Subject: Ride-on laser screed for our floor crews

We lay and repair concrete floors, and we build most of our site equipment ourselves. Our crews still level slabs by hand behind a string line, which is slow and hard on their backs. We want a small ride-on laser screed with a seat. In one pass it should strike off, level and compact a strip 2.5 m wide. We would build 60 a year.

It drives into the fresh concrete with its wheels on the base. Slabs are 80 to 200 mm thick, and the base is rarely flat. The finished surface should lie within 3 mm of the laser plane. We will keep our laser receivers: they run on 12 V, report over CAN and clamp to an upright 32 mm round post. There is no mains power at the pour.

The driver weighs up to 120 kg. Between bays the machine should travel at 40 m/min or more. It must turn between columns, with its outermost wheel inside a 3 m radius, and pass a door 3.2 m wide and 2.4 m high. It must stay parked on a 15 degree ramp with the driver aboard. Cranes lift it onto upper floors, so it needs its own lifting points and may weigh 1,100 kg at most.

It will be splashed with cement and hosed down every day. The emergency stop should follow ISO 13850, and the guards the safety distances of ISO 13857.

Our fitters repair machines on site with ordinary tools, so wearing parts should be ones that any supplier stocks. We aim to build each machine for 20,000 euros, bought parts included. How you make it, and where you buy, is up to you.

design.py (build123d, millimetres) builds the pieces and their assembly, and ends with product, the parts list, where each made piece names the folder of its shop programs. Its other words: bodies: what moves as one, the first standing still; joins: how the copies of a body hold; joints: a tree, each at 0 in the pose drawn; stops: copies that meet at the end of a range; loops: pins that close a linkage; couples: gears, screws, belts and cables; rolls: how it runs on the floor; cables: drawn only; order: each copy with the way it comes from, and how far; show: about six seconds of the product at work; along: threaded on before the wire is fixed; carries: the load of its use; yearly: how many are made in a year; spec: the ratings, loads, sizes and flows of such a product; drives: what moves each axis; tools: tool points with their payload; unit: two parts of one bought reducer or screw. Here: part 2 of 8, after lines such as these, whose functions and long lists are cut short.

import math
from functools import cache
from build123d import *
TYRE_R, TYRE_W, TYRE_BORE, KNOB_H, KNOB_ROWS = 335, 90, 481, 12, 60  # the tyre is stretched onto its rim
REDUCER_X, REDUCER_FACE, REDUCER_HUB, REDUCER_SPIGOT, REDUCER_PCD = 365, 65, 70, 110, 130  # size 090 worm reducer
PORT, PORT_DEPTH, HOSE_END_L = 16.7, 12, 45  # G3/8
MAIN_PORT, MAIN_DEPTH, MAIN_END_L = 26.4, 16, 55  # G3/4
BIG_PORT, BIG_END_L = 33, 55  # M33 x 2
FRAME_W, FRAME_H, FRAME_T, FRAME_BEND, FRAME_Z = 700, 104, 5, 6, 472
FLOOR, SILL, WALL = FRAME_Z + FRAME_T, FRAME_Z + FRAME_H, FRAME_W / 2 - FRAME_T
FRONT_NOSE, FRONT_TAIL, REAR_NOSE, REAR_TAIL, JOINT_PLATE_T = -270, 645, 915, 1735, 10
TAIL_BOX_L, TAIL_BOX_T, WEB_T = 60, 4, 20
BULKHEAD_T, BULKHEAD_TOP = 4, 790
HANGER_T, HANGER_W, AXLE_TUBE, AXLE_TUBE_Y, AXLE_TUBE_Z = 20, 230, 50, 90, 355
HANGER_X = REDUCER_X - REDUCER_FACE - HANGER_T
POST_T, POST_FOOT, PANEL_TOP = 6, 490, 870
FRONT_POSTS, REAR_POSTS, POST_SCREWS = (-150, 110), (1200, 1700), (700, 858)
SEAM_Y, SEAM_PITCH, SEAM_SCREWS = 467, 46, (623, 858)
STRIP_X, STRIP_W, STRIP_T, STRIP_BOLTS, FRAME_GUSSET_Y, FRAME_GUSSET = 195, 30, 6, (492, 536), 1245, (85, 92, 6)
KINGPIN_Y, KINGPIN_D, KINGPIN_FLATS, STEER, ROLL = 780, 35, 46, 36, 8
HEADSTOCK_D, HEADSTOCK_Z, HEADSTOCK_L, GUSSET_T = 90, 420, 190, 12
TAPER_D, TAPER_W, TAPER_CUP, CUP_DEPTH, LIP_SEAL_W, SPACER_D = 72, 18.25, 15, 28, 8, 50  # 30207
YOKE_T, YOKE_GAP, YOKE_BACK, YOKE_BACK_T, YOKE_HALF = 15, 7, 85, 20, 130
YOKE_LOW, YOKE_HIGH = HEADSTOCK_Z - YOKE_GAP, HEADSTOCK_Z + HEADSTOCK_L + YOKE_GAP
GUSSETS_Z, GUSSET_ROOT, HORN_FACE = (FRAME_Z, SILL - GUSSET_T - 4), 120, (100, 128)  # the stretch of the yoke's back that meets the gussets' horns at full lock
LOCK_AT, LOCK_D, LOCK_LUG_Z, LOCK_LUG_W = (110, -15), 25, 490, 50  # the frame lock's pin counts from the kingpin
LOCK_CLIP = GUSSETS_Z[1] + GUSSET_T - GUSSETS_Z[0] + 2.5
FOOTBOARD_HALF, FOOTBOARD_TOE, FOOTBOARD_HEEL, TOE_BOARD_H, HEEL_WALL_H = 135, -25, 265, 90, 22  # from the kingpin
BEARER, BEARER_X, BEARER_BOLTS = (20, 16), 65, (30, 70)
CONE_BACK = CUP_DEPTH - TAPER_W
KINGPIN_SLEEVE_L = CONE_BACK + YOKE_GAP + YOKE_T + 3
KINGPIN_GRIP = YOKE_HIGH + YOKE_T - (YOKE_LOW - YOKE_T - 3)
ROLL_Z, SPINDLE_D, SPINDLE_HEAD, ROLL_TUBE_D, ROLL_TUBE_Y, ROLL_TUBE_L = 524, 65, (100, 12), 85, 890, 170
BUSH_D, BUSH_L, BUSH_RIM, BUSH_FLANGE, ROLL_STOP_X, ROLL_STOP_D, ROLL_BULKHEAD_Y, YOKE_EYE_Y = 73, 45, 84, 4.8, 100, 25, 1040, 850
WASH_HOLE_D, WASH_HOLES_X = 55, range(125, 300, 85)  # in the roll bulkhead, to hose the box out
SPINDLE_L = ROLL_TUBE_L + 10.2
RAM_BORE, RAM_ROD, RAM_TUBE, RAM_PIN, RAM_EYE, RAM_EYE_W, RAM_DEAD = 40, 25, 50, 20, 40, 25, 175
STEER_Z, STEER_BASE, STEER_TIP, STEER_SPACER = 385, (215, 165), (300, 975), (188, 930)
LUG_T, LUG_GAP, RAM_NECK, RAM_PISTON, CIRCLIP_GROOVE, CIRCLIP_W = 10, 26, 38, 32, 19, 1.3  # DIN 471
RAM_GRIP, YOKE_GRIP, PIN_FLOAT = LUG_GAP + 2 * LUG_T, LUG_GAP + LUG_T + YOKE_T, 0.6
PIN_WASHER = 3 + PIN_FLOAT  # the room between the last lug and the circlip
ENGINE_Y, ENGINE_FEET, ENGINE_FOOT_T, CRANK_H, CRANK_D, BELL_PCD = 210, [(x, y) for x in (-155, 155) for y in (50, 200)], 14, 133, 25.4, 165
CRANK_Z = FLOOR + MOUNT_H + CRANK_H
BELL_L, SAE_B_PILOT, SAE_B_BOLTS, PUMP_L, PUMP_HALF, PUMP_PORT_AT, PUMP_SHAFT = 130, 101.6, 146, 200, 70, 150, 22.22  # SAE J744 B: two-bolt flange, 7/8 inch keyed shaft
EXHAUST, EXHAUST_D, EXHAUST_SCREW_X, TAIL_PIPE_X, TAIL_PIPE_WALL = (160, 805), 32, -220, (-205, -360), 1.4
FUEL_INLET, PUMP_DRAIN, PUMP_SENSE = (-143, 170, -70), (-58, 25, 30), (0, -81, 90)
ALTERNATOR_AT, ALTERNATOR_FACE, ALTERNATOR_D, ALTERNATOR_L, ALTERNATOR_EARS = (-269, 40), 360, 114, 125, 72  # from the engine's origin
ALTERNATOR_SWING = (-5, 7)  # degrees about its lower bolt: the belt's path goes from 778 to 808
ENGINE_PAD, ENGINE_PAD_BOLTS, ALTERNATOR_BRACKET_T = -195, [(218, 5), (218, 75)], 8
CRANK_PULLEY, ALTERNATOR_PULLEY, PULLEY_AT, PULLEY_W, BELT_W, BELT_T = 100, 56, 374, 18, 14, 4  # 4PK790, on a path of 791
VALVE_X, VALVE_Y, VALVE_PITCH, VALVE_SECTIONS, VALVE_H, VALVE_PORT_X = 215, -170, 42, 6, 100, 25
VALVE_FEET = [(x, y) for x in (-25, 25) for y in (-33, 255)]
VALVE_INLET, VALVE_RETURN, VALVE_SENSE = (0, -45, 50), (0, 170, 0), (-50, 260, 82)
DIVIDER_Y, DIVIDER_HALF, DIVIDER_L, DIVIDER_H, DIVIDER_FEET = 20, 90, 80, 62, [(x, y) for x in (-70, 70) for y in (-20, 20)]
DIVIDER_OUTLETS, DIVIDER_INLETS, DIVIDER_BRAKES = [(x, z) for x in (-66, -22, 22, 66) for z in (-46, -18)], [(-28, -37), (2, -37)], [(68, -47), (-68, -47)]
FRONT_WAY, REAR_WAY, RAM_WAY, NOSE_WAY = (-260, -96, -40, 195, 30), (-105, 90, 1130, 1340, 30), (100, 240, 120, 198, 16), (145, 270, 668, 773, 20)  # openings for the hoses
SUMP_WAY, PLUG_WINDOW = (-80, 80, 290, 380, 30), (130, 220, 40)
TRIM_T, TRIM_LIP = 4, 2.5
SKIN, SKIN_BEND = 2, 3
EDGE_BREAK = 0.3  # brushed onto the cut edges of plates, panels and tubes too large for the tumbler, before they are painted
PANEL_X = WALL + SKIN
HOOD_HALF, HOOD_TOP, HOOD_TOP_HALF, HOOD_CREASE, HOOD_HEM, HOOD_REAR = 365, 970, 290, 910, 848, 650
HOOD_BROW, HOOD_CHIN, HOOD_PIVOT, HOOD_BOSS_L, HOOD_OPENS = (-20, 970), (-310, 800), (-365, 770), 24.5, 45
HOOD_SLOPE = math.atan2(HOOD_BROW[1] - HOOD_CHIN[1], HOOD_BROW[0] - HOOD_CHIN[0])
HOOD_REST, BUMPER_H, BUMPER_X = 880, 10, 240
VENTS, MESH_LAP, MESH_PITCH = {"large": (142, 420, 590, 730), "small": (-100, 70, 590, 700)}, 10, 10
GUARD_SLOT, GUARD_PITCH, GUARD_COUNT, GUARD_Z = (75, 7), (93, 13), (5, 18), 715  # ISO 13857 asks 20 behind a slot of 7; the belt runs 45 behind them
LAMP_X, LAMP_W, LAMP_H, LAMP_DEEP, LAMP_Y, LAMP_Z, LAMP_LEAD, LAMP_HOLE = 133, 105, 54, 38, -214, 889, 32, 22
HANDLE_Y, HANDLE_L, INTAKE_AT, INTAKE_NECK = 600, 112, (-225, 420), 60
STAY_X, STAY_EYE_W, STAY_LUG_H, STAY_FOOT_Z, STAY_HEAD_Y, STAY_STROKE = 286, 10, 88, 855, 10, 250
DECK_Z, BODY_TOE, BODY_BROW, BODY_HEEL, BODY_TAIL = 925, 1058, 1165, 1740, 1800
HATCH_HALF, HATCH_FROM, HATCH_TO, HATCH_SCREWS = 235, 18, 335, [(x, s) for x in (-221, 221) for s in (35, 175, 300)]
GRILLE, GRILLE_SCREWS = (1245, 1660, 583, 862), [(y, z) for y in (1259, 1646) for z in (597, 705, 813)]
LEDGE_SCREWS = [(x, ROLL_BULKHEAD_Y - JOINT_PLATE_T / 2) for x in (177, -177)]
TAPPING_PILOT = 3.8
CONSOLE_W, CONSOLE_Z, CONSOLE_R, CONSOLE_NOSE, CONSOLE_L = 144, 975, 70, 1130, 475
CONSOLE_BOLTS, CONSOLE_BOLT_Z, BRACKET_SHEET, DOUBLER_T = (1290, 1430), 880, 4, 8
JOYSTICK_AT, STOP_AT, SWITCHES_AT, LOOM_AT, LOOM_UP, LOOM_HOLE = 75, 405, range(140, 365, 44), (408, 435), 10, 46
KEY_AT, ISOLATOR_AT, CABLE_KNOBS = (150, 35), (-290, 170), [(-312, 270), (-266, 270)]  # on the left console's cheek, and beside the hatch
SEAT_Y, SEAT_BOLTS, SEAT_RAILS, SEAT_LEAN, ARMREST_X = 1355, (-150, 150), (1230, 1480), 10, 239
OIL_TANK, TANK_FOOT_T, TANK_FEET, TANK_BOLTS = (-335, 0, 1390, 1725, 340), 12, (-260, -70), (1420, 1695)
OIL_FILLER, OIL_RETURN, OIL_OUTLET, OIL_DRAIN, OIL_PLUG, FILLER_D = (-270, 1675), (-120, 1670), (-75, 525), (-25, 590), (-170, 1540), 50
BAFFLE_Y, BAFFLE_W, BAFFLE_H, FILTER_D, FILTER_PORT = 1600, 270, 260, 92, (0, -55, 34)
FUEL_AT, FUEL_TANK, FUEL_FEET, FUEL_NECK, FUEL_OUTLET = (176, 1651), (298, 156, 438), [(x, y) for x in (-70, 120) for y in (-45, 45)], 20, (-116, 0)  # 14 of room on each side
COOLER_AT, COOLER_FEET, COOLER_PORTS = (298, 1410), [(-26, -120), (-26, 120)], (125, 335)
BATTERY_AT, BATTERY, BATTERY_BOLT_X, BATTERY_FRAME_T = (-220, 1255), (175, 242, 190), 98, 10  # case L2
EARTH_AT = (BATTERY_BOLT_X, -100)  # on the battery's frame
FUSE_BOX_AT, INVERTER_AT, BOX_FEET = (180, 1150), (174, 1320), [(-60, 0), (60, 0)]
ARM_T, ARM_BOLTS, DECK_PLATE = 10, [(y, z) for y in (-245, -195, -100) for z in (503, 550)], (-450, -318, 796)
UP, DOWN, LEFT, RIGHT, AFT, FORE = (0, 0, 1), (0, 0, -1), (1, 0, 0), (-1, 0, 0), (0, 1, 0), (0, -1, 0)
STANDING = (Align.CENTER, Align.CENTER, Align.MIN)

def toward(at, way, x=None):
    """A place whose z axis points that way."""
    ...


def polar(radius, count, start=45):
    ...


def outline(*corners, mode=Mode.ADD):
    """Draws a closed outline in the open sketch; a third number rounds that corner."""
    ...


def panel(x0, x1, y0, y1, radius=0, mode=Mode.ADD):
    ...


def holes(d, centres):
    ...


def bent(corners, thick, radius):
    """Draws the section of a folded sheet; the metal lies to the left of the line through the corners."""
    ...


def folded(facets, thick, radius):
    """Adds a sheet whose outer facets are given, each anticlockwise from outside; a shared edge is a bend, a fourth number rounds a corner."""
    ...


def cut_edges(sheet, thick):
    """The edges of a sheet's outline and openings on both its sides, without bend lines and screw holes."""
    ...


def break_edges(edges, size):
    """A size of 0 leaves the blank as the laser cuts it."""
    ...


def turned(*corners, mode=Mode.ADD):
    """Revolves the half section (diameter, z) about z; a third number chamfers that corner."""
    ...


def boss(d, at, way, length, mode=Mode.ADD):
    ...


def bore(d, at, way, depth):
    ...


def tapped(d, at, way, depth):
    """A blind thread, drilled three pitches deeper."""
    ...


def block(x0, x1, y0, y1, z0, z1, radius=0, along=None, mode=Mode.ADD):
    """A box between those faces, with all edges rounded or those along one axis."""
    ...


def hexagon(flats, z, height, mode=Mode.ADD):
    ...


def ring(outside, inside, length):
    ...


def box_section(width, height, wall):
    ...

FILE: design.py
# ---------------------------------------------------------------- frames

def tub(nose, tail):
    """Adds the folded floor and sides of a frame, with the floor's underside on z = 0."""
    with BuildSketch(Plane.XZ.offset(-nose)) as section:
        bent([(-FRAME_W / 2, FRAME_H), (-FRAME_W / 2, 0), (FRAME_W / 2, 0), (FRAME_W / 2, FRAME_H)], FRAME_T, FRAME_BEND)
    extrude(section.sketch, amount=nose - tail)


def around(centre, offsets):
    return [(centre[0] + x, centre[1] + y) for x, y in offsets]


@cache
def make_front_tub(edge_break=EDGE_BREAK):
    with BuildPart() as frame:
        tub(FRONT_NOSE, FRONT_TAIL)
        with BuildSketch():
            panel(*FRONT_WAY)
            with Locations(*around((0, ENGINE_Y), ENGINE_FEET)):
                Circle(11 / 2)
            with Locations(*around((VALVE_X, VALVE_Y), VALVE_FEET), *around((0, DIVIDER_Y), DIVIDER_FEET)):
                Circle(9 / 2)
            with Locations((VALVE_X, VALVE_Y + VALVE_RETURN[1])):  # for the return hose
                Circle(52 / 2)
            panel(*RAM_WAY)  # for the steering ram's pin and hoses
            panel(*SUMP_WAY)  # drains the engine's oil
        extrude(amount=FRAME_T, mode=Mode.SUBTRACT)
        for y, z in ARM_BOLTS:
            bore(13, (-FRAME_W / 2, y, z - FRAME_Z), LEFT, FRAME_W)
        break_edges(cut_edges(frame, FRAME_T).filter_by_position(Axis.Y, FRONT_NOSE + 1, FRONT_TAIL - 1), edge_break)  # both ends are welded
    return frame.part


@cache
def make_rear_tub(edge_break=EDGE_BREAK):
    with BuildPart() as frame:
        tub(REAR_NOSE, REAR_TAIL)
        with BuildSketch():
            panel(*REAR_WAY)
            with Locations(OIL_PLUG):  # reaches the oil's drain plug, and lets grout out from under the tank
                RectangleRounded(*PLUG_WINDOW)
            with Locations(*REAR_FLOOR_BOLTS):
                Circle(9 / 2)
            with Locations(FUEL_TAP):
                Circle(40 / 2)
            with Locations((WALL - 30, REAR_TAIL - 65)):  # lets spilt fuel out
                Circle(20 / 2)
        extrude(amount=FRAME_T, mode=Mode.SUBTRACT)
        break_edges(cut_edges(frame, FRAME_T).filter_by_position(Axis.Y, REAR_NOSE + 1, REAR_TAIL - 1), edge_break)  # both ends are welded
    return frame.part


REAR_FLOOR_BOLTS = [(x, y) for x in TANK_FEET for y in TANK_BOLTS] + around(FUEL_AT, FUEL_FEET) + around(COOLER_AT, COOLER_FEET) + around(FUSE_BOX_AT, BOX_FEET) + around(INVERTER_AT, BOX_FEET)
BATTERY_BOLTS = around(BATTERY_AT, [(-BATTERY_BOLT_X, 0), (BATTERY_BOLT_X, 0)])
FUEL_TAP, EARTH_POINT = around(FUEL_AT, [FUEL_OUTLET])[0], around(BATTERY_AT, [EARTH_AT])[0]


def frame_end(top=SILL):
    outline((-FRAME_W / 2, FRAME_Z, FRAME_BEND + FRAME_T), (FRAME_W / 2, FRAME_Z, FRAME_BEND + FRAME_T), (FRAME_W / 2, top), (-FRAME_W / 2, top))


@cache
def make_bulkhead(edge_break=EDGE_BREAK):
    with BuildPart() as plate:
        with BuildSketch():
            frame_end(BULKHEAD_TOP)
            panel(*NOSE_WAY, Mode.SUBTRACT)
        extrude(amount=BULKHEAD_T)
        break_edges(cut_edges(plate, BULKHEAD_T), edge_break)
    return plate.part


@cache
def make_frame_end(thick, edge_break):
    with BuildPart() as plate:
        with BuildSketch():
            frame_end()
        extrude(amount=thick)
        break_edges(cut_edges(plate, thick), edge_break)
    return plate.part


def make_front_tail_plate(edge_break=EDGE_BREAK):
    return make_frame_end(JOINT_PLATE_T, edge_break)


@cache
def make_tail_box():  # closes a torsion box behind the engine
    with BuildPart() as box:
        with BuildSketch(Plane.YZ):
            bent([(FRONT_TAIL, SILL), (FRONT_TAIL - TAIL_BOX_L, SILL), (FRONT_TAIL - TAIL_BOX_L, FLOOR)], TAIL_BOX_T, 5)
        extrude(amount=WALL - 0.5, both=True)
        fillet(box.edges().filter_by(Axis.Y).group_by(Axis.Z)[0], 8)
    return box.part


@cache
def edge_trim(way, sheet):
    x0, x1, y0, y1, radius = way
    with BuildPart() as trim:
        for grow, z0, z1, mode in ((TRIM_LIP, -TRIM_LIP, 0, Mode.ADD), (0, 0, sheet, Mode.ADD), (TRIM_LIP, sheet, sheet + TRIM_LIP, Mode.ADD), (-TRIM_T, -TRIM_LIP, sheet + TRIM_LIP, Mode.SUBTRACT)):
            block(x0 - grow, x1 + grow, y0 - grow, y1 + grow, z0, z1, radius + grow, Axis.Z, mode)
    return trim.part


def make_front_trim():
    return edge_trim(FRONT_WAY, FRAME_T)


def make_ram_trim():
    return edge_trim(RAM_WAY, FRAME_T)


def make_rear_trim():
    return edge_trim(REAR_WAY, FRAME_T)


def make_nose_trim():
    return edge_trim(NOSE_WAY, BULKHEAD_T)


def make_rear_tail_plate(edge_break=EDGE_BREAK):
    return make_frame_end(FRAME_T, edge_break)


@cache
def make_rear_nose_plate(edge_break=EDGE_BREAK):
    with BuildPart() as plate:
        with BuildSketch():
            frame_end()
            holes(ROLL_TUBE_D + 0.4, [(0, ROLL_Z)])
            for middle in (0, 180):  # the slots that end the roll
                SlotArc(CenterArc((0, ROLL_Z), ROLL_STOP_X, middle - ROLL + 0.5, 2 * ROLL - 1, mode=Mode.PRIVATE), ROLL_STOP_D + 2, mode=Mode.SUBTRACT)
            holes(8, [(s * STRIP_X, z) for s in (1, -1) for z in STRIP_BOLTS])
        extrude(amount=JOINT_PLATE_T)
        break_edges(cut_edges(plate, JOINT_PLATE_T), edge_break)
    return plate.part


@cache
def make_nose_strip():
    with BuildPart() as strip:
        with BuildSketch():
            panel(-STRIP_W / 2, STRIP_W / 2, FRAME_Z + 2, SILL - 2, 3)
            holes(9, [(0, z) for z in STRIP_BOLTS])
        extrude(amount=STRIP_T)
    return strip.part


@cache
def make_frame_gusset():
    reach, drop, thick = FRAME_GUSSET
    with BuildPart() as gusset:
        with BuildSketch():
            outline((0, 0), (0, -drop), (reach, -drop), (reach, 10 - drop), (6, 0))
        extrude(amount=thick / 2, both=True)
    return gusset.part


@cache
def make_roll_bulkhead():
    with BuildPart() as plate:
        with BuildSketch():
            outline((0.5 - WALL, FLOOR, 8), (WALL - 0.5, FLOOR, 8), (WALL - 0.5, SILL), (0.5 - WALL, SILL))
            holes(ROLL_TUBE_D + 0.4, [(0, ROLL_Z)])
            panel(-25, 25, FLOOR, ROLL_Z, mode=Mode.SUBTRACT)  # the floor closes the seat
            holes(WASH_HOLE_D, [(s * x, ROLL_Z) for s in (1, -1) for x in WASH_HOLES_X])
        extrude(amount=JOINT_PLATE_T)
        for x, _ in LEDGE_SCREWS:
            tapped(5, (x, SILL, JOINT_PLATE_T / 2), FORE, 13)
    return plate.part


@cache
def make_axle_hanger():
    top = FRAME_Z - TYRE_R
    with BuildPart() as hanger:
        with BuildSketch():
            outline((-HANGER_W / 2 - 8, top), (-HANGER_W / 2 - 8, -20, 10), (-60, -85, 30), (60, -85, 30), (HANGER_W / 2, -20, 10), (HANGER_W / 2, top))
            holes(REDUCER_SPIGOT + 0.4, [(0, 0)])
            holes(11, polar(REDUCER_PCD / 2, 4))
        extrude(amount=HANGER_T)
    return hanger.part


@cache
def make_axle_tube():
    with BuildPart() as tube:
        with BuildSketch():
            box_section(AXLE_TUBE, AXLE_TUBE, 4)
        extrude(amount=HANGER_X, both=True)
    return tube.part


@cache
def make_post(width=40, screws=tuple((0, z) for z in POST_SCREWS)):
    with BuildPart() as post:
        with BuildSketch():
            panel(-width / 2, width / 2, 0, PANEL_TOP - POST_FOOT, 4)
            holes(6, [(y, z - POST_FOOT) for y, z in screws])
        extrude(amount=POST_T)
    return post.part


SEAM_HOLES = tuple((y * SEAM_PITCH / 2, z) for y in (-1, 1) for z in SEAM_SCREWS)


def make_seam_post():
    return make_post(70, SEAM_HOLES)


@cache
def make_stay_lug():
    with BuildPart() as lug:
        with BuildSketch():
            outline((-22, STAY_LUG_H), (-15, -15, 12), (15, -15, 12), (17, 16, 10), (100, STAY_LUG_H - 10), (100, STAY_LUG_H))
            holes(8, [(0, 0)])
        extrude(amount=LUG_T)
    return lug.part


STAY_BOSS_L = WALL - POST_T - STAY_X - STAY_EYE_W - 0.6


@cache
def make_stay_boss():
    with BuildPart() as stud:
        Cylinder(10, STAY_BOSS_L, align=STANDING)
        tapped(8, (0, 0, 0), UP, 16)
    return stud.part


@cache
def make_steering_web():
    with BuildPart() as web:
        with BuildSketch():
            outline((HANGER_X, FRAME_Z), (110, FRAME_Z), (175, STEER_Z - 32, 10), (HANGER_X, STEER_Z - 32))
        extrude(amount=WEB_T)
    return web.part


@cache
def make_steering_lug():
    root = HANGER_W / 2 - STEER_BASE[1]
    with BuildPart() as lug:
        with BuildSketch():
            outline((-35, root), (60, root), (24, 26, 20), (-26, 26, 20))
            holes(RAM_PIN + 0.3, [(0, 0)])
        extrude(amount=LUG_T)
    return lug.part


# ---------------------------------------------------------------- centre joint

@cache
def make_headstock():  # the gussets are welded between the seats
    seat = TAPER_D - 0.03  # N7
    with BuildPart() as tube:
        turned((seat, 0, 1), (HEADSTOCK_D, 0, 1), (HEADSTOCK_D, HEADSTOCK_L, 1), (seat, HEADSTOCK_L, 1), (seat, HEADSTOCK_L - CUP_DEPTH), (62, HEADSTOCK_L - CUP_DEPTH), (62, CUP_DEPTH), (seat, CUP_DEPTH))
        bore(6, (0, 0, HEADSTOCK_L / 2 + 20), LEFT, HEADSTOCK_D)
    return tube.part


@cache
def make_headstock_gusset(edge_break=EDGE_BREAK):
    """Its two horns are the steering's stops."""
    root = FRONT_TAIL + JOINT_PLATE_T - KINGPIN_Y
    inner, outer = (Vector(x, YOKE_BACK).rotate(Axis.Z, -STEER) for x in HORN_FACE)
    half = [(GUSSET_ROOT, root), (outer.X, outer.Y), (inner.X, inner.Y), (LOCK_AT[0] - 15, inner.Y, 10), (62, -6, 10)]
    with BuildPart() as gusset:
        with BuildSketch():
            outline(*half, *[(-c[0], *c[1:]) for c in half[::-1]])
            holes(HEADSTOCK_D + 0.4, [(0, 0)])
            holes(LOCK_D + 0.5, [(s * LOCK_AT[0], LOCK_AT[1]) for s in (1, -1)])
        extrude(amount=GUSSET_T)
        break_edges(cut_edges(gusset, GUSSET_T), edge_break)
    return gusset.part


@cache
def make_lock_lug():  # reaches from the yoke between the gussets, on the right
    with BuildPart() as lug:
        with BuildSketch():
            with Locations((-LOCK_AT[0], LOCK_AT[1])):
                Circle(LOCK_LUG_W / 2)
            outline((-LOCK_AT[0] - LOCK_LUG_W / 2, LOCK_AT[1]), (LOCK_LUG_W / 2 - LOCK_AT[0], LOCK_AT[1]), (LOCK_LUG_W / 2 - LOCK_AT[0], YOKE_BACK), (5 - YOKE_HALF, YOKE_BACK))
            holes(LOCK_D + 1.5, [(-LOCK_AT[0], LOCK_AT[1])])
        extrude(amount=GUSSET_T)
    return lug.part


@cache
def make_lock_pin():
    """Parked in the gussets' left holes. In the right ones it passes through the lug, and locks the frames straight for transport and service."""
    with BuildPart() as pin:
        turned((0, -5), (LOCK_D + 10, -5, 1), (LOCK_D + 10, 0), (LOCK_D, 0), (LOCK_D, LOCK_CLIP + 12, 3), (0, LOCK_CLIP + 12))
        bore(4.5, (-LOCK_D / 2, 0, LOCK_CLIP), LEFT, LOCK_D)
    return pin.part


@cache
def make_footboard():
    """Steers with the seat. Its toe board and walls keep both boots in the middle of the joint, clear of the frames where they close."""
    x, toe, heel, notch = FOOTBOARD_HALF, FOOTBOARD_TOE, FOOTBOARD_HEEL, 6
    half = [(x - notch, toe, 0), (x - notch, toe + notch, 0), (x, toe + notch, 0), (x, heel, 0)]
    wall = [(x, toe + notch, 0), (x, heel, 0), (x, heel, HEEL_WALL_H, 10), (x, REAR_NOSE - KINGPIN_Y, TOE_BOARD_H, 30), (x, toe + notch, TOE_BOARD_H, 10)]
    board = [(notch - x, toe, 0), (x - notch, toe, 0), (x - notch, toe, TOE_BOARD_H, 10), (notch - x, toe, TOE_BOARD_H, 10)]
    with BuildPart() as tray:
        folded([[(-c[0], *c[1:]) for c in half] + half[::-1], board, wall, [(-c[0], *c[1:]) for c in wall[::-1]]], SKIN, SKIN_BEND)
        with BuildSketch():
            with Locations((0, YOKE_EYE_Y - KINGPIN_Y)):
                RectangleRounded(ARM_T + 6, 58, 3)  # for the lifting eye
            with Locations((0, ROLL_TUBE_Y + ROLL_TUBE_L / 2 - KINGPIN_Y)):
                Circle(22 / 2)  # for the grease gun
            with Locations(*FOOTBOARD_BOLTS):
                Circle(11 / 2)
            with Locations(*[(s * across, y) for s in (1, -1) for across in (BEARER_X - 35, BEARER_X + 35) for y in range(20, heel, 55)]):
                Circle(12 / 2)  # grip and drains
        extrude(amount=SKIN, mode=Mode.SUBTRACT)
    return tray.part


FOOTBOARD_BOLTS = [(s * BEARER_X, y) for s in (1, -1) for y in BEARER_BOLTS]


@cache
def make_footboard_bearer():
    width, height = BEARER
    with BuildPart() as bar:
        block(-width / 2, width / 2, BEARER_BOLTS[0] - 18, FOOTBOARD_HEEL - 15, 0, height)
        for y in BEARER_BOLTS:
            bore(11, (0, y, 0), UP, height)
    return bar.part


@cache
def make_taper_cup():
    with BuildPart() as cup:
        turned((58, 0), (TAPER_D, 0, 1.2), (TAPER_D, TAPER_CUP), (65.4, TAPER_CUP))
    return cup.part


@cache
def make_taper_cone():
    with BuildPart() as cone:
        turned((KINGPIN_D, 1.25), (46, 1.25), (46, 2.5), (59.15, 2.5), (65.1, 14.6), (52, 16.5), (52, TAPER_W), (KINGPIN_D, TAPER_W, 1))  # rollers drawn as one band
    return cone.part


@cache
def make_lip_seal():
    with BuildPart() as seal:
        turned((SPACER_D, 0), (TAPER_D, 0), (TAPER_D, LIP_SEAL_W), (TAPER_D - 5, LIP_SEAL_W), (TAPER_D - 5, 2), (SPACER_D + 6, 2), (SPACER_D + 5, 6), (SPACER_D, 6))
    return seal.part


@cache
def make_spacer(length):
    with BuildPart() as spacer:
        turned((KINGPIN_D + 0.1, 0, 0.5), (SPACER_D, 0, 1), (SPACER_D, length, 1), (KINGPIN_D + 0.1, length, 0.5))
    return spacer.part


def make_kingpin_spacer():
    return make_spacer(CONE_BACK + YOKE_GAP)


def make_kingpin_sleeve():
    return make_spacer(KINGPIN_SLEEVE_L)


@cache
def make_kingpin():
    shank, end = KINGPIN_D - 0.03, -KINGPIN_GRIP - 37
    with BuildPart() as pin:
        turned((0, 12), (52, 12, 1.5), (52, 0), (shank, 0), (shank, 5 - KINGPIN_GRIP, 1), (19.5, 5 - KINGPIN_GRIP), (19.5, -1 - KINGPIN_GRIP), (24, -1 - KINGPIN_GRIP), (24, end, 2), (0, end))
        for x in (-KINGPIN_FLATS / 2 - 7, KINGPIN_FLATS / 2):
            block(x, x + 7, -30, 30, 0, 12, mode=Mode.SUBTRACT)  # one of them lies against the keeper
    return pin.part


@cache
def make_kingpin_keeper():
    with BuildPart() as keeper:
        with BuildSketch():
            panel(0, 16, -20, 20, 3)
        extrude(amount=LUG_T)
    return keeper.part


@cache
def make_yoke_top():
    with BuildPart() as plate:
        with BuildSketch():
            outline((-YOKE_HALF, YOKE_BACK + YOKE_BACK_T), (-YOKE_HALF, YOKE_BACK - 10), (0, -80, 42), (YOKE_HALF, YOKE_BACK - 10), (YOKE_HALF, YOKE_BACK + YOKE_BACK_T))
            holes(KINGPIN_D + 0.3, [(0, 0)])
            holes(10, FOOTBOARD_BOLTS)
        extrude(amount=YOKE_T)
    return plate.part


@cache
def make_yoke_arm(edge_break=EDGE_BREAK):
    x, y = STEER_TIP[0], STEER_TIP[1] - KINGPIN_Y
    with BuildPart() as plate:
        with BuildSketch():
            outline((-YOKE_HALF - 8, YOKE_BACK + YOKE_BACK_T + 8, 5), (-YOKE_HALF - 8, YOKE_BACK - 10), (0, -82, 42), (YOKE_HALF + 20, 60), (x + 44, y - 10, 26), (x + 10, y + 42, 26), (150, 170), (80, YOKE_BACK + YOKE_BACK_T + 8))
            holes(SPACER_D + 0.3, [(0, 0)])
            holes(RAM_PIN + 0.3, [(x, y)])
        extrude(amount=YOKE_T)
        break_edges(cut_edges(plate, YOKE_T), edge_break)
    return plate.part


@cache
def make_yoke_jaw():
    x, y = STEER_SPACER[0] - STEER_TIP[0], STEER_SPACER[1] - STEER_TIP[1]
    with BuildPart() as plate:
        with BuildSketch():
            outline((x - 20, y - 38, 22), (38, -18, 24), (18, 38, 24), (x - 40, y + 18, 22))
            holes(RAM_PIN + 0.3, [(0, 0)])
        extrude(amount=LUG_T)
    return plate.part


@cache
def make_yoke_spacer():
    with BuildPart() as spacer:
        Cylinder(20, LUG_GAP, align=STANDING)
    return spacer.part


@cache
def make_yoke_back():
    with BuildPart() as plate:
        with BuildSketch():
            panel(-YOKE_HALF, YOKE_HALF, YOKE_LOW - ROLL_Z, YOKE_HIGH - ROLL_Z)
            holes(SPINDLE_D + 0.2, [(0, 0)])
            holes(ROLL_STOP_D + 0.3, polar(ROLL_STOP_X, 2, 0))
        extrude(amount=YOKE_BACK_T)
    return plate.part


@cache
def make_roll_spindle():  # welded round its head, so that no weld lies where it bends most
    journal, (head, height) = SPINDLE_D - 0.16, SPINDLE_HEAD  # the bushes close by 0.06 as they are pressed in
    with BuildPart() as spindle:
        turned((0, -YOKE_BACK_T - height), (head, -YOKE_BACK_T - height, 1), (head, -YOKE_BACK_T), (journal, -YOKE_BACK_T), (journal, SPINDLE_L, 1.5),
               (19.5, SPINDLE_L), (19.5, SPINDLE_L + 6), (24, SPINDLE_L + 6), (24, SPINDLE_L + 43, 2), (0, SPINDLE_L + 43))
    return spindle.part


@cache
def make_roll_stop():
    with BuildPart() as pin:
        Cylinder(ROLL_STOP_D / 2, 58, align=STANDING)
    return pin.part


@cache
def make_roll_tube():  # its seats are bored to size after welding, and turned before it here
    with BuildPart() as tube:
        turned((BUSH_D, 0, 1), (ROLL_TUBE_D, 0, 1), (ROLL_TUBE_D, ROLL_TUBE_L, 1), (BUSH_D, ROLL_TUBE_L, 1),
               (BUSH_D, ROLL_TUBE_L - BUSH_L - 2), (BUSH_D - 4, ROLL_TUBE_L - BUSH_L - 2), (BUSH_D - 4, BUSH_L + 2), (BUSH_D, BUSH_L + 2))
        bore(6, (0, 0, ROLL_TUBE_L / 2), LEFT, ROLL_TUBE_D)
    return tube.part


@cache
def make_roll_bush():
    with BuildPart() as bush:
        turned((SPINDLE_D, -BUSH_FLANGE, 1), (BUSH_RIM, -BUSH_FLANGE, 0.5), (BUSH_RIM, 0), (BUSH_D + 0.06, 0), (BUSH_D + 0.06, BUSH_L, 1), (SPINDLE_D, BUSH_L, 1))
    return bush.part


def make_roll_washer():
    return ring(BUSH_RIM, 24.5, 10)


@cache
def pivot_pin(grip):
    shank, groove = RAM_PIN - 0.04, -grip - PIN_WASHER
    with BuildPart() as pin:
        turned((0, 5), (30, 5, 1), (30, 0), (shank, 0), (shank, groove), (CIRCLIP_GROOVE, groove), (CIRCLIP_GROOVE, groove - CIRCLIP_W), (shank, groove - CIRCLIP_W), (shank, groove - 6, 1.5), (0, groove - 6))
    return pin.part


def make_ram_pin():
    return pivot_pin(RAM_GRIP)


def make_yoke_pin():
    return pivot_pin(YOKE_GRIP)


# ---------------------------------------------------------------- power unit and valves

ENGINE_STUDS = [(-150, 86, 0), (-108, -6, -58), (-108, -6, 45), (-140, 20, -45), (-166, 20, -45)]  # starter, earth, engine loom, throttle, choke
SILENCER_AT, SILENCER_D, SILENCER_L, SHIELD_GAP = (-200, -75, 195), 120, 360, 10


def cylinder_banks():
    return [Pos(0, y, 0) * Rot(0, lean, 0) for y, lean in ((115, 45), (140, -45))]

@cache
def make_engine():
    """The origin lies on the crank's axis in the face of the drive end."""
    with BuildPart() as engine:
        block(-118, 118, 8, 250, 8 - CRANK_H, 100, 45, Axis.Y)
        boss(195, (0, 0, 0), AFT, 12)
        for x, y in ENGINE_FEET:
            block(min(x * 1.15, 0), max(x * 1.15, 0), y - 24, y + 24, -CRANK_H, ENGINE_FOOT_T - CRANK_H)
            bore(11, (x, y, -CRANK_H), UP, ENGINE_FOOT_T)
        for bank in cylinder_banks():
            with Locations(bank):
                block(-45, 45, -50, 50, 80, 215, 20, Axis.Z)
                for z in range(125, 205, 14):
                    block(-60, 60, -66, 66, z, z + 4)  # fins
                block(-42, 42, -52, 52, 215, 243, 10)  # rocker cover
        boss(72, (-150, 100, 0), AFT, 150)  # starter
        block(ENGINE_PAD, -100, 200, 245, -30, 90)  # accessory pad
        block(-176, -110, 32, 36, -57, -33)  # the control cables' bracket
        for stud in ENGINE_STUDS:
            boss(10, stud, AFT, 14)
        boss(70, (118, 130, -40), LEFT, 70)  # oil filter
        block(-35, 35, 90, 170, 95, 218, 10, Axis.Z)  # carburettor
        boss(6, FUEL_INLET, LEFT, 30)  # the fuel pump's spigot
        bore(35.1, (0, 0, 0), AFT, 250)
        bore(130, (0, 60, 0), AFT, 130)
        for x, z in polar(BELL_PCD / 2, 4):
            bore(10, (x, 0, z), AFT, 22)
        for y, z in ENGINE_PAD_BOLTS:
            bore(10, (ENGINE_PAD, y, z), LEFT, 22)
    return engine.part


@cache
def make_engine_cowl():
    with BuildPart() as cowl:
        with BuildSketch(Plane.XZ.offset(-250)):
            outline((-150, -125, 60), (150, -125, 60), (196, 130, 50), (90, 218), (-90, 218), (-196, 130, 50))
        extrude(amount=-95)
        boss(240, (0, 345, 0), AFT, 22)
        block(-150, 150, 60, 330, 218, 300, 28)  # air cleaner
        bore(226, (0, 250, 0), AFT, 112)
        bore(42, (0, 360, 0), AFT, 10)
        for x in range(-90, 91, 20):
            block(x - 5, x + 5, 355, 370, -55, 55, mode=Mode.SUBTRACT)  # fan grille
    return cowl.part


@cache
def make_silencer():
    with BuildPart() as silencer:
        boss(SILENCER_D, SILENCER_AT, LEFT, SILENCER_L)
        fillet(silencer.edges().filter_by(GeomType.CIRCLE), 15)
        for x, y in ((-112, 74), (112, 49)):
            boss(32, (x, -75, 170), AFT, y + 75)
        y, z = EXHAUST[0] - ENGINE_Y, EXHAUST[1] - CRANK_Z
        boss(EXHAUST_D, (-235, y, z), LEFT, 55)
        bore(EXHAUST_D - 4, (-235, y, z), LEFT, 55)
        bore(TAPPING_PILOT, (EXHAUST_SCREW_X, y, z), UP, EXHAUST_D / 2)
        add(make_engine(), mode=Mode.SUBTRACT)
    return silencer.part


@cache
def make_heat_shield():
    """Stands off the silencer on four feet, between it and the hoses and hood."""
    x, y, z = SILENCER_AT
    with BuildPart() as shield:
        boss(SILENCER_D + 2 * SHIELD_GAP + 2, (x - 5, y, z), LEFT, SILENCER_L + 15)
        bore(SILENCER_D + 2 * SHIELD_GAP, (x - 5, y, z), LEFT, SILENCER_L + 14)
        block(x - 5, x + SILENCER_L + 10, y + 30, y + SILENCER_D, z - SILENCER_D, z + SILENCER_D, mode=Mode.SUBTRACT)
        for along in (60, SILENCER_L - 60):
            for way in (FORE, DOWN):
                boss(16, Vector(x + along, y, z) + Vector(way) * (SILENCER_D / 2), way, SHIELD_GAP + 0.5)
    return shield.part


TAIL_PIPE_D = EXHAUST_D + 0.2 + 2 * TAIL_PIPE_WALL


@cache
def make_tail_pipe():
    with BuildPart() as pipe:
        add(ring(TAIL_PIPE_D, TAIL_PIPE_D - 2 * TAIL_PIPE_WALL, TAIL_PIPE_X[0] - TAIL_PIPE_X[1]))
        bore(5.5, (0, 0, TAIL_PIPE_X[0] - EXHAUST_SCREW_X), LEFT, TAIL_PIPE_D)
    return pipe.part


@cache
def make_crankshaft():
    """Along z, with the drive end up."""
    with BuildPart() as crank:
        turned((0, 72), (CRANK_D, 72, 1), (CRANK_D, 20), (35, 20), (35, -60.1), (128, -60.1), (128, -189.9), (35, -189.9), (35, -262), (215, -262), (215, -320), (35, -320), (35, -PULLEY_AT), (0, -PULLEY_AT))
        block(0, CRANK_D / 2 + 2.8, -3.175, 3.175, 24, 68)  # 1/4 inch key
    return crank.part


@cache
def make_pulley(d):  # the belt's ribs are left off
    rim = (PULLEY_W - BELT_W) / 2 - 0.3
    with BuildPart() as pulley:
        turned((0, 0), (d + 5, 0), (d + 5, rim), (d, rim), (d, PULLEY_W - rim), (d + 5, PULLEY_W - rim), (d + 5, PULLEY_W), (d - 12, PULLEY_W), (d - 12, 6), (0, 6))
        hexagon(22, 6, 10)
    return pulley.part


@cache
def make_belt():
    """In the plane of the pulleys, as seen from the front, with the crank at the origin."""
    way, span = math.atan2(ALTERNATOR_AT[1], ALTERNATOR_AT[0]), math.hypot(*ALTERNATOR_AT)
    wrap = math.acos((CRANK_PULLEY - ALTERNATOR_PULLEY) / 2 / span)
    with BuildPart() as belt:
        with BuildSketch():
            for grow, mode in ((BELT_T, Mode.ADD), (0, Mode.SUBTRACT)):
                wheels = [((0, 0), CRANK_PULLEY / 2 + grow), (ALTERNATOR_AT, ALTERNATOR_PULLEY / 2 + grow)]
                for centre, radius in wheels:
                    with Locations(centre):
                        Circle(radius, mode=mode)
                outline(*[(x + r * math.cos(way + s * wrap), y + r * math.sin(way + s * wrap)) for s in (1, -1) for (x, y), r in wheels[::s]], mode=mode)
        extrude(amount=BELT_W / 2, both=True)
    return belt.part


@cache
def make_alternator():
    """The drive end's face lies on z = 0 and the body along -z."""
    with BuildPart() as case:
        turned((0, -ALTERNATOR_L), (ALTERNATOR_D, -ALTERNATOR_L, 12), (ALTERNATOR_D, 0, 6), (17.1, 0), (17.1, -15), (80, -15), (80, -85), (0, -85))
        with BuildSketch():
            SlotCenterToCenter(2 * ALTERNATOR_EARS, 26, rotation=90)
            holes(ALTERNATOR_D - 20, [(0, 0)])
            holes(8, polar(ALTERNATOR_EARS, 2, 90))
        extrude(amount=-14)
        boss(8, (0, 0, -ALTERNATOR_L), DOWN, 14)  # the output stud
    return case.part


@cache
def make_alternator_rotor():
    with BuildPart() as rotor:
        turned((0, -84.9), (79, -84.9), (79, -15.1), (17, -15.1), (17, PULLEY_AT - ALTERNATOR_FACE), (0, PULLEY_AT - ALTERNATOR_FACE))
    return rotor.part


@cache
def make_alternator_bracket():
    """The alternator swings on its lower bolt; the slot for the upper one sets the belt's tension."""
    (x, z), t = ALTERNATOR_AT, ALTERNATOR_BRACKET_T
    with BuildPart() as bracket:
        with BuildSketch(Plane.XY.offset(z)):
            bent([(ENGINE_PAD, 200), (ENGINE_PAD, ALTERNATOR_FACE + t), (x - 52, ALTERNATOR_FACE + t)], t, 1.5 * t)
        extrude(amount=ALTERNATOR_EARS + 16, both=True)
        with BuildSketch(Plane.XZ.offset(-ALTERNATOR_FACE)):
            with Locations((x, z)):
                Circle(76 / 2)
            with Locations((x, z - ALTERNATOR_EARS)):
                Circle(9 / 2)
            with BuildLine(mode=Mode.PRIVATE) as swing:
                slack, tight = ALTERNATOR_SWING
                CenterArc((x, z - ALTERNATOR_EARS), 2 * ALTERNATOR_EARS, 90 + slack, tight - slack)
            SlotArc(swing.edge(), 9)
        extrude(amount=-t, mode=Mode.SUBTRACT)
        for y, up in ENGINE_PAD_BOLTS:
            bore(11, (ENGINE_PAD, y, up), RIGHT, t)
    return bracket.part


@cache
def make_bell_housing():
    with BuildPart() as bell:
        turned((120, 0), (195, 0), (195, 12), (136, 12), (126, BELL_L - 20), (SAE_B_PILOT + 0.1, BELL_L - 20), (SAE_B_PILOT + 0.1, BELL_L - 30), (112, BELL_L - 30))
        with BuildSketch(Plane.XY.offset(BELL_L)):
            pump_flange()
            holes(SAE_B_PILOT + 0.1, [(0, 0)])
            holes(12, polar(SAE_B_BOLTS / 2, 2, 0))
        extrude(amount=-20)
        for x, y in polar(BELL_PCD / 2, 4):
            bore(11, (x, y, 0), UP, 12)
    return bell.part


def pump_flange():
    outline((-106, 0, 16), (0, -80, 62), (106, 0, 16), (0, 80, 62))


@cache
def make_jaw_coupling():  # two hubs and a spider, drawn as one
    with BuildPart() as coupling:
        turned((CRANK_D + 0.04, 20), (65, 20, 2), (65, 58), (61, 58), (61, 76), (65, 76), (65, 116, 2), (PUMP_SHAFT + 0.04, 116), (PUMP_SHAFT + 0.04, 74), (CRANK_D + 0.04, 74))
        block(0, CRANK_D / 2 + 3, -3.175, 3.175, 20, 116, mode=Mode.SUBTRACT)
    return coupling.part


@cache
def make_pump():
    """The flange's face lies on z = 0 and the body along +z; pressure leaves at +y, suction enters at -x."""
    with BuildPart() as pump:
        with BuildSketch():
            pump_flange()
            holes(13.5, polar(SAE_B_BOLTS / 2, 2, 0))
        extrude(amount=14)
        boss(SAE_B_PILOT, (0, 0, 0), DOWN, 9)
        block(-58, 58, -62, 62, 14, 120, 36, Axis.Z)
        block(-PUMP_HALF + 8, PUMP_HALF - 8, -PUMP_HALF, PUMP_HALF, 115, PUMP_L, 22, Axis.Z)
        boss(50, (0, 0, PUMP_PORT_AT), RIGHT, PUMP_HALF)
        block(-22, 22, -100, -60, 90, 190, 5)  # pressure and flow regulator
        bore(MAIN_PORT, (0, PUMP_HALF, PUMP_PORT_AT), FORE, MAIN_DEPTH)
        bore(BIG_PORT, (-PUMP_HALF, 0, PUMP_PORT_AT), LEFT, 14)
        bore(PORT, PUMP_DRAIN, LEFT, PORT_DEPTH)
        bore(PORT, PUMP_SENSE, UP, PORT_DEPTH)
        bore(30.1, (0, 0, -9), UP, 40)
        bore(80, (0, 0, 30), UP, 80)
    return pump.part


@cache
def make_pump_shaft():
    with BuildPart() as shaft:
        turned((0, -52), (PUMP_SHAFT, -52, 1), (PUMP_SHAFT, -14), (30, -14), (30, 30.1), (79, 30.1), (79, 109.9), (0, 109.9))
        block(0, PUMP_SHAFT / 2 + 2.8, -3.175, 3.175, -48, -18)
    return shaft.part


VALVE_PORTS = [(x, k * VALVE_PITCH) for k in range(VALVE_SECTIONS) for x in (-VALVE_PORT_X, VALVE_PORT_X)]  # left lift, right lift, pitch, auger, travel, steering


@cache
def make_valve_bank():
    with BuildPart() as bank:
        block(-46, 46, -45, 280, 0, VALVE_H - 12, 4, Axis.Y)
        for k in range(VALVE_SECTIONS + 1):
            block(-50, 50, k * VALVE_PITCH - 20, k * VALVE_PITCH + 20, 0, VALVE_H, 3, Axis.Z)
        for k in range(VALVE_SECTIONS):
            boss(36, (-105, k * VALVE_PITCH, 45), LEFT, 210)  # solenoids
        block(-105, -70, -15, 225, 58, 74, 3)  # plug rail
        for x, y in VALVE_PORTS:
            bore(PORT, (x, y, VALVE_H), DOWN, PORT_DEPTH)
        bore(MAIN_PORT, VALVE_INLET, AFT, MAIN_DEPTH)
        bore(MAIN_PORT, VALVE_RETURN, UP, MAIN_DEPTH)
        bore(PORT, VALVE_SENSE, LEFT, PORT_DEPTH)
        for x, y in VALVE_FEET:
            bore(8, (x, y, 0), UP, 16)
    return bank.part


@cache
def make_flow_divider():
    with BuildPart() as divider:
        block(-DIVIDER_HALF, DIVIDER_HALF, -DIVIDER_L / 2, DIVIDER_L / 2, -DIVIDER_H, 0, 4, Axis.Z)
        for x in (-30, 30):
            boss(28, (x, -DIVIDER_L / 2, -32), FORE, 16)  # counterbalance cartridges
        boss(36, (0, 0, -DIVIDER_H), DOWN, 50)  # the bypass valve's solenoid
        for x, z in DIVIDER_BRAKES:
            bore(PORT, (x, -DIVIDER_L / 2, z), AFT, PORT_DEPTH)
        for x, z in DIVIDER_OUTLETS:
            bore(PORT, (x, DIVIDER_L / 2, z), FORE, PORT_DEPTH)
        for y, z in DIVIDER_INLETS:
            bore(PORT, (-DIVIDER_HALF, y, z), LEFT, PORT_DEPTH)
        for x, y in DIVIDER_FEET:
            bore(8, (x, y, 0), DOWN, 16)
    return divider.part


# ---------------------------------------------------------------- hood

def slope_y(z):
    return HOOD_BROW[0] - (HOOD_BROW[1] - z) / math.tan(HOOD_SLOPE)


NOSE = toward((0, *HOOD_CHIN), (0, -math.sin(HOOD_SLOPE), math.cos(HOOD_SLOPE)))  # the underside of the hood's slope; its y runs uphill
LAMP_FOOT = (LAMP_Y - LAMP_DEEP / 2 - HOOD_CHIN[0]) / math.cos(HOOD_SLOPE)


def uphill(z):
    return (z - HOOD_CHIN[1]) / math.sin(HOOD_SLOPE)


@cache
def make_hood(edge_break=EDGE_BREAK):
    y, z = HOOD_PIVOT
    top = [(HOOD_TOP_HALF, HOOD_BROW[0], HOOD_TOP), (HOOD_TOP_HALF, HOOD_REAR, HOOD_TOP)]
    crease = [(HOOD_HALF, slope_y(HOOD_CREASE), HOOD_CREASE), (HOOD_HALF, HOOD_REAR, HOOD_CREASE)]
    cheek = [(HOOD_HALF, *c) for c in (HOOD_CHIN, (y - 26, z + 26, 22), (y - 26, z - 22, 20), (-245, 700, 15), (-105, HOOD_HEM, 30), (HOOD_REAR, HOOD_HEM))]
    left = [[top[0], crease[0], crease[1], top[1]], [crease[0], *cheek, crease[1]]]
    right = [[(-c[0], *c[1:]) for c in facet[::-1]] for facet in left]
    with BuildPart() as hood:
        folded([top + [(-c[0], *c[1:]) for c in top[::-1]], *left, *right], SKIN, 8)
        bore(17, (-HOOD_HALF, y, z), LEFT, 2 * HOOD_HALF)
        for x in (-HANDLE_L / 2, HANDLE_L / 2):
            bore(6.6, (x, HANDLE_Y, HOOD_TOP), DOWN, SKIN)
        bore(INTAKE_NECK + 0.5, (*INTAKE_AT, HOOD_TOP), DOWN, SKIN)
        break_edges(cut_edges(hood, SKIN).filter_by(lambda edge: edge.center().Z < HOOD_CREASE - 20 or edge.center().Y > HOOD_BROW[0] + 1), edge_break)  # cheeks and rear; the brow is welded
    return hood.part


@cache
def make_hood_nose(edge_break=EDGE_BREAK):
    with BuildPart() as nose:
        with BuildSketch():
            half = [(HOOD_HALF, 0), (HOOD_HALF, uphill(HOOD_CREASE), 20), (HOOD_TOP_HALF, uphill(HOOD_TOP), 20)]
            outline(*half, *[(-c[0], *c[1:]) for c in half[::-1]])
            holes(9, [(-LAMP_X, LAMP_FOOT), (LAMP_X, LAMP_FOOT)])
            holes(LAMP_HOLE, [(s * LAMP_X, LAMP_FOOT + LAMP_LEAD) for s in (-1, 1)])  # lamp leads
        extrude(amount=SKIN)
        break_edges(cut_edges(nose, SKIN), edge_break)
    return nose.part


@cache
def make_hood_tail(edge_break=EDGE_BREAK):
    rest, rear = HOOD_REST + BUMPER_H, HOOD_REAR + SKIN
    half = [(300, rear, rest), (300, rear, rest + 8), (HOOD_HALF, rear, rest + 8), (HOOD_HALF, rear, HOOD_CREASE, 10), (HOOD_TOP_HALF, rear, HOOD_TOP, 10)]
    with BuildPart() as tail:
        folded([[(-c[0], *c[1:]) for c in half] + half[::-1], [(-300, rear, rest), (300, rear, rest), (300, rear - 40, rest, 5), (-300, rear - 40, rest, 5)]], SKIN, SKIN_BEND)
        break_edges(cut_edges(tail, SKIN), edge_break)
    return tail.part


@cache
def make_hood_boss():
    with BuildPart() as bush:
        turned((16.1, 0, 0.5), (40, 0), (40, HOOD_BOSS_L, 1.5), (16.1, HOOD_BOSS_L, 0.5))
    return bush.part


@cache
def make_lamp_visor():
    top = LAMP_Z + LAMP_H / 2 + 11
    with BuildPart() as visor:
        with BuildSketch():
            bent([(LAMP_Y - 22, top), (slope_y(top) - 4, top)], SKIN, SKIN_BEND)
        extrude(amount=LAMP_W / 2 + 4, both=True)
    return visor.part


@cache
def make_lamp():
    """Drawn on the hood's slope, with the stud along -z."""
    level = Rot(-math.degrees(HOOD_SLOPE), 0, 0)
    with BuildPart() as lamp:
        with Locations(level * Pos(0, 0, LAMP_RISE)):
            block(-LAMP_W / 2, LAMP_W / 2, -LAMP_DEEP / 2, LAMP_DEEP / 2 - 4, -LAMP_H / 2, LAMP_H / 2, 7, Axis.Y)
            for x in range(-40, 41, 16):
                block(x - 2, x + 2, 0, LAMP_DEEP / 2, -20, 22)  # fins
            block(-14, 14, -10, 8, -LAMP_RISE - 8, 0)
            block(6 - LAMP_W / 2, LAMP_W / 2 - 6, -LAMP_DEEP / 2, 4 - LAMP_DEEP / 2, 6 - LAMP_H / 2, LAMP_H / 2 - 6, mode=Mode.SUBTRACT)
        split(bisect_by=Plane.XY)
        boss(26, (0, 0, 0), UP, 4)
        boss(8, (0, 0, 0), DOWN, 11)
    return lamp.part


LAMP_RISE = LAMP_Z - HOOD_CHIN[1] - LAMP_FOOT * math.sin(HOOD_SLOPE) - SKIN


@cache
def make_lamp_lens():
    with BuildPart() as lens:
        with Locations(Rot(-math.degrees(HOOD_SLOPE), 0, 0) * Pos(0, 0, LAMP_RISE)):
            block(6 - LAMP_W / 2, LAMP_W / 2 - 6, 1.5 - LAMP_DEEP / 2, 4 - LAMP_DEEP / 2, 6 - LAMP_H / 2, LAMP_H / 2 - 6)
            for x in (-30, 0, 30):
                for z in (-10.5, 10.5):
                    boss(18, (x, 2 - LAMP_DEEP / 2, z), FORE, 2)
    return lens.part


@cache
def make_handle():
    with BuildPart() as handle:
        with BuildSketch(Plane.XZ):
            half = HANDLE_L / 2
            outline((-half - 12, 0), (-half - 8, 38, 16), (half + 8, 38, 16), (half + 12, 0), (half - 12, 0), (half - 14, 27, 8), (14 - half, 27, 8), (12 - half, 0))
        extrude(amount=11, both=True)
        for x in (-HANDLE_L / 2, HANDLE_L / 2):
            bore(6, (x, 0, 0), UP, 14)
    return handle.part


@cache
def make_intake_cap():
    with BuildPart() as cap:
        turned((INTAKE_NECK - 8, -12), (INTAKE_NECK, -12), (INTAKE_NECK, 0), (76, 0), (76, 16), (150, 16, 3), (150, 62, 10), (90, 78), (0, 80), (0, 60), (INTAKE_NECK - 8, 60))
    return cap.part


@cache
def side_panel(exhaust, edge_break):
    end = SEAM_Y - 1.5
    with BuildPart() as sheet:
        with BuildSketch():
            outline((FRONT_NOSE, SILL), (end, SILL), (end, PANEL_TOP), (slope_y(PANEL_TOP) + 14, PANEL_TOP), (FRONT_NOSE, HOOD_CHIN[1] + 12))
            for vent in VENTS.values():
                panel(*vent, 4, Mode.SUBTRACT)
            holes(6.6, SIDE_PANEL_SCREWS)
            if exhaust:
                holes(TAIL_PIPE_D + 15, [EXHAUST])
        extrude(amount=SKIN)
        break_edges(cut_edges(sheet, SKIN), edge_break)
    return sheet.part


def make_left_side_panel(edge_break=EDGE_BREAK):
    return side_panel(False, edge_break)


def make_right_side_panel(edge_break=EDGE_BREAK):
    return side_panel(True, edge_break)


SIDE_PANEL_SCREWS = [(y, z) for y in FRONT_POSTS for z in POST_SCREWS] + [(SEAM_Y - SEAM_PITCH / 2, z) for z in SEAM_SCREWS]
BACK_PANEL_SCREWS = [(SEAM_Y + SEAM_PITCH / 2, z) for z in SEAM_SCREWS]


@cache
def make_mesh(size):
    y0, y1, z0, z1 = VENTS[size]
    openings = GridLocations(MESH_PITCH, MESH_PITCH, (y1 - y0) // MESH_PITCH, (z1 - z0) // MESH_PITCH)
    with BuildPart() as mesh:
        extrude(Face(Wire.make_rect(y1 - y0 + 2 * MESH_LAP, z1 - z0 + 2 * MESH_LAP), [at * Wire.make_circle(0.28 * MESH_PITCH) for at in openings]), 1, dir=UP, clean=False)
    return mesh.part


@cache
def make_back_panel(edge_break=EDGE_BREAK):  # it guards the belt: no finger passes its slots
    x, rear, seam = PANEL_X, FRONT_TAIL + SKIN, SEAM_Y + 1.5
    flank = [(x, seam, SILL), (x, rear, SILL), (x, rear, PANEL_TOP), (x, seam, PANEL_TOP)]
    half = [(x, rear, SILL), (x, rear, PANEL_TOP), (300, rear, PANEL_TOP), (300, rear, HOOD_REST)]
    shelf = [(300, rear, HOOD_REST), (-300, rear, HOOD_REST), (-300, rear - 36, HOOD_REST, 5), (300, rear - 36, HOOD_REST, 5)]
    with BuildPart() as sheet:
        folded([[(-c[0], *c[1:]) for c in half] + half[::-1], flank, [(-c[0], *c[1:]) for c in flank[::-1]], shelf], SKIN, SKIN_BEND)
        with BuildSketch(Plane.XZ.offset(-rear)):  # cooling air
            with Locations((0, GUARD_Z)), GridLocations(*GUARD_PITCH, *GUARD_COUNT):
                SlotOverall(*GUARD_SLOT)
        extrude(amount=SKIN, mode=Mode.SUBTRACT)
        for y, z in BACK_PANEL_SCREWS:
            bore(6.6, (-x, y, z), LEFT, 2 * x)
        break_edges(cut_edges(sheet, SKIN), edge_break)
    return sheet.part


@cache
def make_bumper():
    with BuildPart() as bumper:
        turned((0, 0), (20, 0), (18, BUMPER_H, 1.5), (0, BUMPER_H))
    return bumper.part


# The gas spring lifts the shut hood with 35 N m against 92 of weight, and holds it open with 85 against 47
STAY_FOOT, STAY_HEAD = (Vector(STAY_X + STAY_EYE_W / 2 + 0.3, y, z) for y, z in ((SEAM_Y, STAY_FOOT_Z), (STAY_HEAD_Y, HOOD_TOP - SKIN - STAY_LUG_H)))
STAY_OPEN = ((STAY_HEAD - (0, *HOOD_PIVOT)).rotate(Axis.X, HOOD_OPENS) + (0, *HOOD_PIVOT) - STAY_FOOT).length


def stay_eye(z):
    boss(20, (-STAY_EYE_W / 2, 0, z), LEFT, STAY_EYE_W)
    bore(10.2, (-STAY_EYE_W / 2, 0, z), LEFT, STAY_EYE_W)


@cache
def make_stay_tube():
    with BuildPart() as tube:
        turned((0, -8), (9, -8), (9, -22), (22, -22, 2), (22, -STAY_STROKE - 80, 2), (10.1, -STAY_STROKE - 80), (10.1, -STAY_STROKE - 50), (18.1, -STAY_STROKE - 50), (18.1, -40), (0, -40))
        stay_eye(0)
    return tube.part


@cache
def make_stay_rod():
    piston = STAY_OPEN - STAY_STROKE - 50
    with BuildPart() as rod:
        turned((0, 8), (10, 8), (10, piston), (18, piston), (18, piston + 10), (0, piston + 10))
        stay_eye(0)
    return rod.part


# ---------------------------------------------------------------- rear body

BODY_LEAN = math.atan2(DECK_Z - SILL - SKIN, BODY_BROW - BODY_TOE)
DASH = toward((0, BODY_TOE, SILL + SKIN), (0, -math.sin(BODY_LEAN), math.cos(BODY_LEAN)))  # the face of the body's front; its y runs uphill
FUEL_FILLER, FILLER_HOLE = (FUEL_AT[0], FUEL_AT[1] + FUEL_NECK), FILLER_D + 8
LOOM_WAYS = [(s * 290, CONSOLE_NOSE + y) for s, y in zip((1, -1), LOOM_AT)]


@cache
def make_body_shell(edge_break=EDGE_BREAK):
    with BuildPart() as shell:
        with BuildSketch(Plane.YZ):
            bent([(BODY_HEEL, SILL + 0.5), (BODY_TAIL, DECK_Z), (BODY_BROW, DECK_Z), (BODY_TOE, SILL + SKIN), (REAR_NOSE - JOINT_PLATE_T, SILL + SKIN)], SKIN, SKIN_BEND)
        extrude(amount=WALL, both=True)
        with BuildSketch(Plane(DASH)):
            panel(28 - HATCH_HALF, HATCH_HALF - 28, HATCH_FROM + 25, HATCH_TO - 25, 15)
            with Locations(*HATCH_SCREWS):
                Circle(TAPPING_PILOT / 2)
            with Locations(ISOLATOR_AT):
                Circle(22.5 / 2)
            with Locations(*CABLE_KNOBS):
                Circle(12.5 / 2)
        extrude(amount=-SKIN, mode=Mode.SUBTRACT)
        for d, places in ((9, [(x, y) for x in SEAT_BOLTS for y in SEAT_RAILS]), (FILLER_HOLE, [OIL_FILLER, FUEL_FILLER]), (FILTER_D + 8, [OIL_RETURN]), (LOOM_HOLE, LOOM_WAYS), (12, [(0, SEAT_Y)])):
            for x, y in places:
                bore(d, (x, y, DECK_Z), DOWN, SKIN)
        bore(22, (0, ROLL_TUBE_Y + ROLL_TUBE_L / 2, SILL), UP, SKIN)  # for the grease gun
        for x, y in LEDGE_SCREWS:
            bore(6.6, (x, y, SILL), UP, SKIN)
        break_edges(cut_edges(shell, SKIN), edge_break)
    return shell.part


@cache
def make_body_side(edge_break=EDGE_BREAK):
    y0, y1, z0, z1 = GRILLE
    with BuildPart() as sheet:
        with BuildSketch():
            outline((BODY_TOE - 0.6, SILL), (BODY_HEEL, SILL), (BODY_TAIL, DECK_Z, SKIN + SKIN_BEND), (BODY_BROW, DECK_Z, SKIN + SKIN_BEND))
            panel(y0 + 26, y1 - 26, z0 + 16, z1 - 16, 10, Mode.SUBTRACT)
            holes(TAPPING_PILOT, GRILLE_SCREWS)
            holes(6.6, BODY_SCREWS)
            holes(9, [(y, CONSOLE_BOLT_Z) for y in CONSOLE_BOLTS])
        extrude(amount=SKIN)
        break_edges(cut_edges(sheet, SKIN), edge_break)
    return sheet.part


BODY_SCREWS = [(y, z) for y in REAR_POSTS for z in POST_SCREWS]
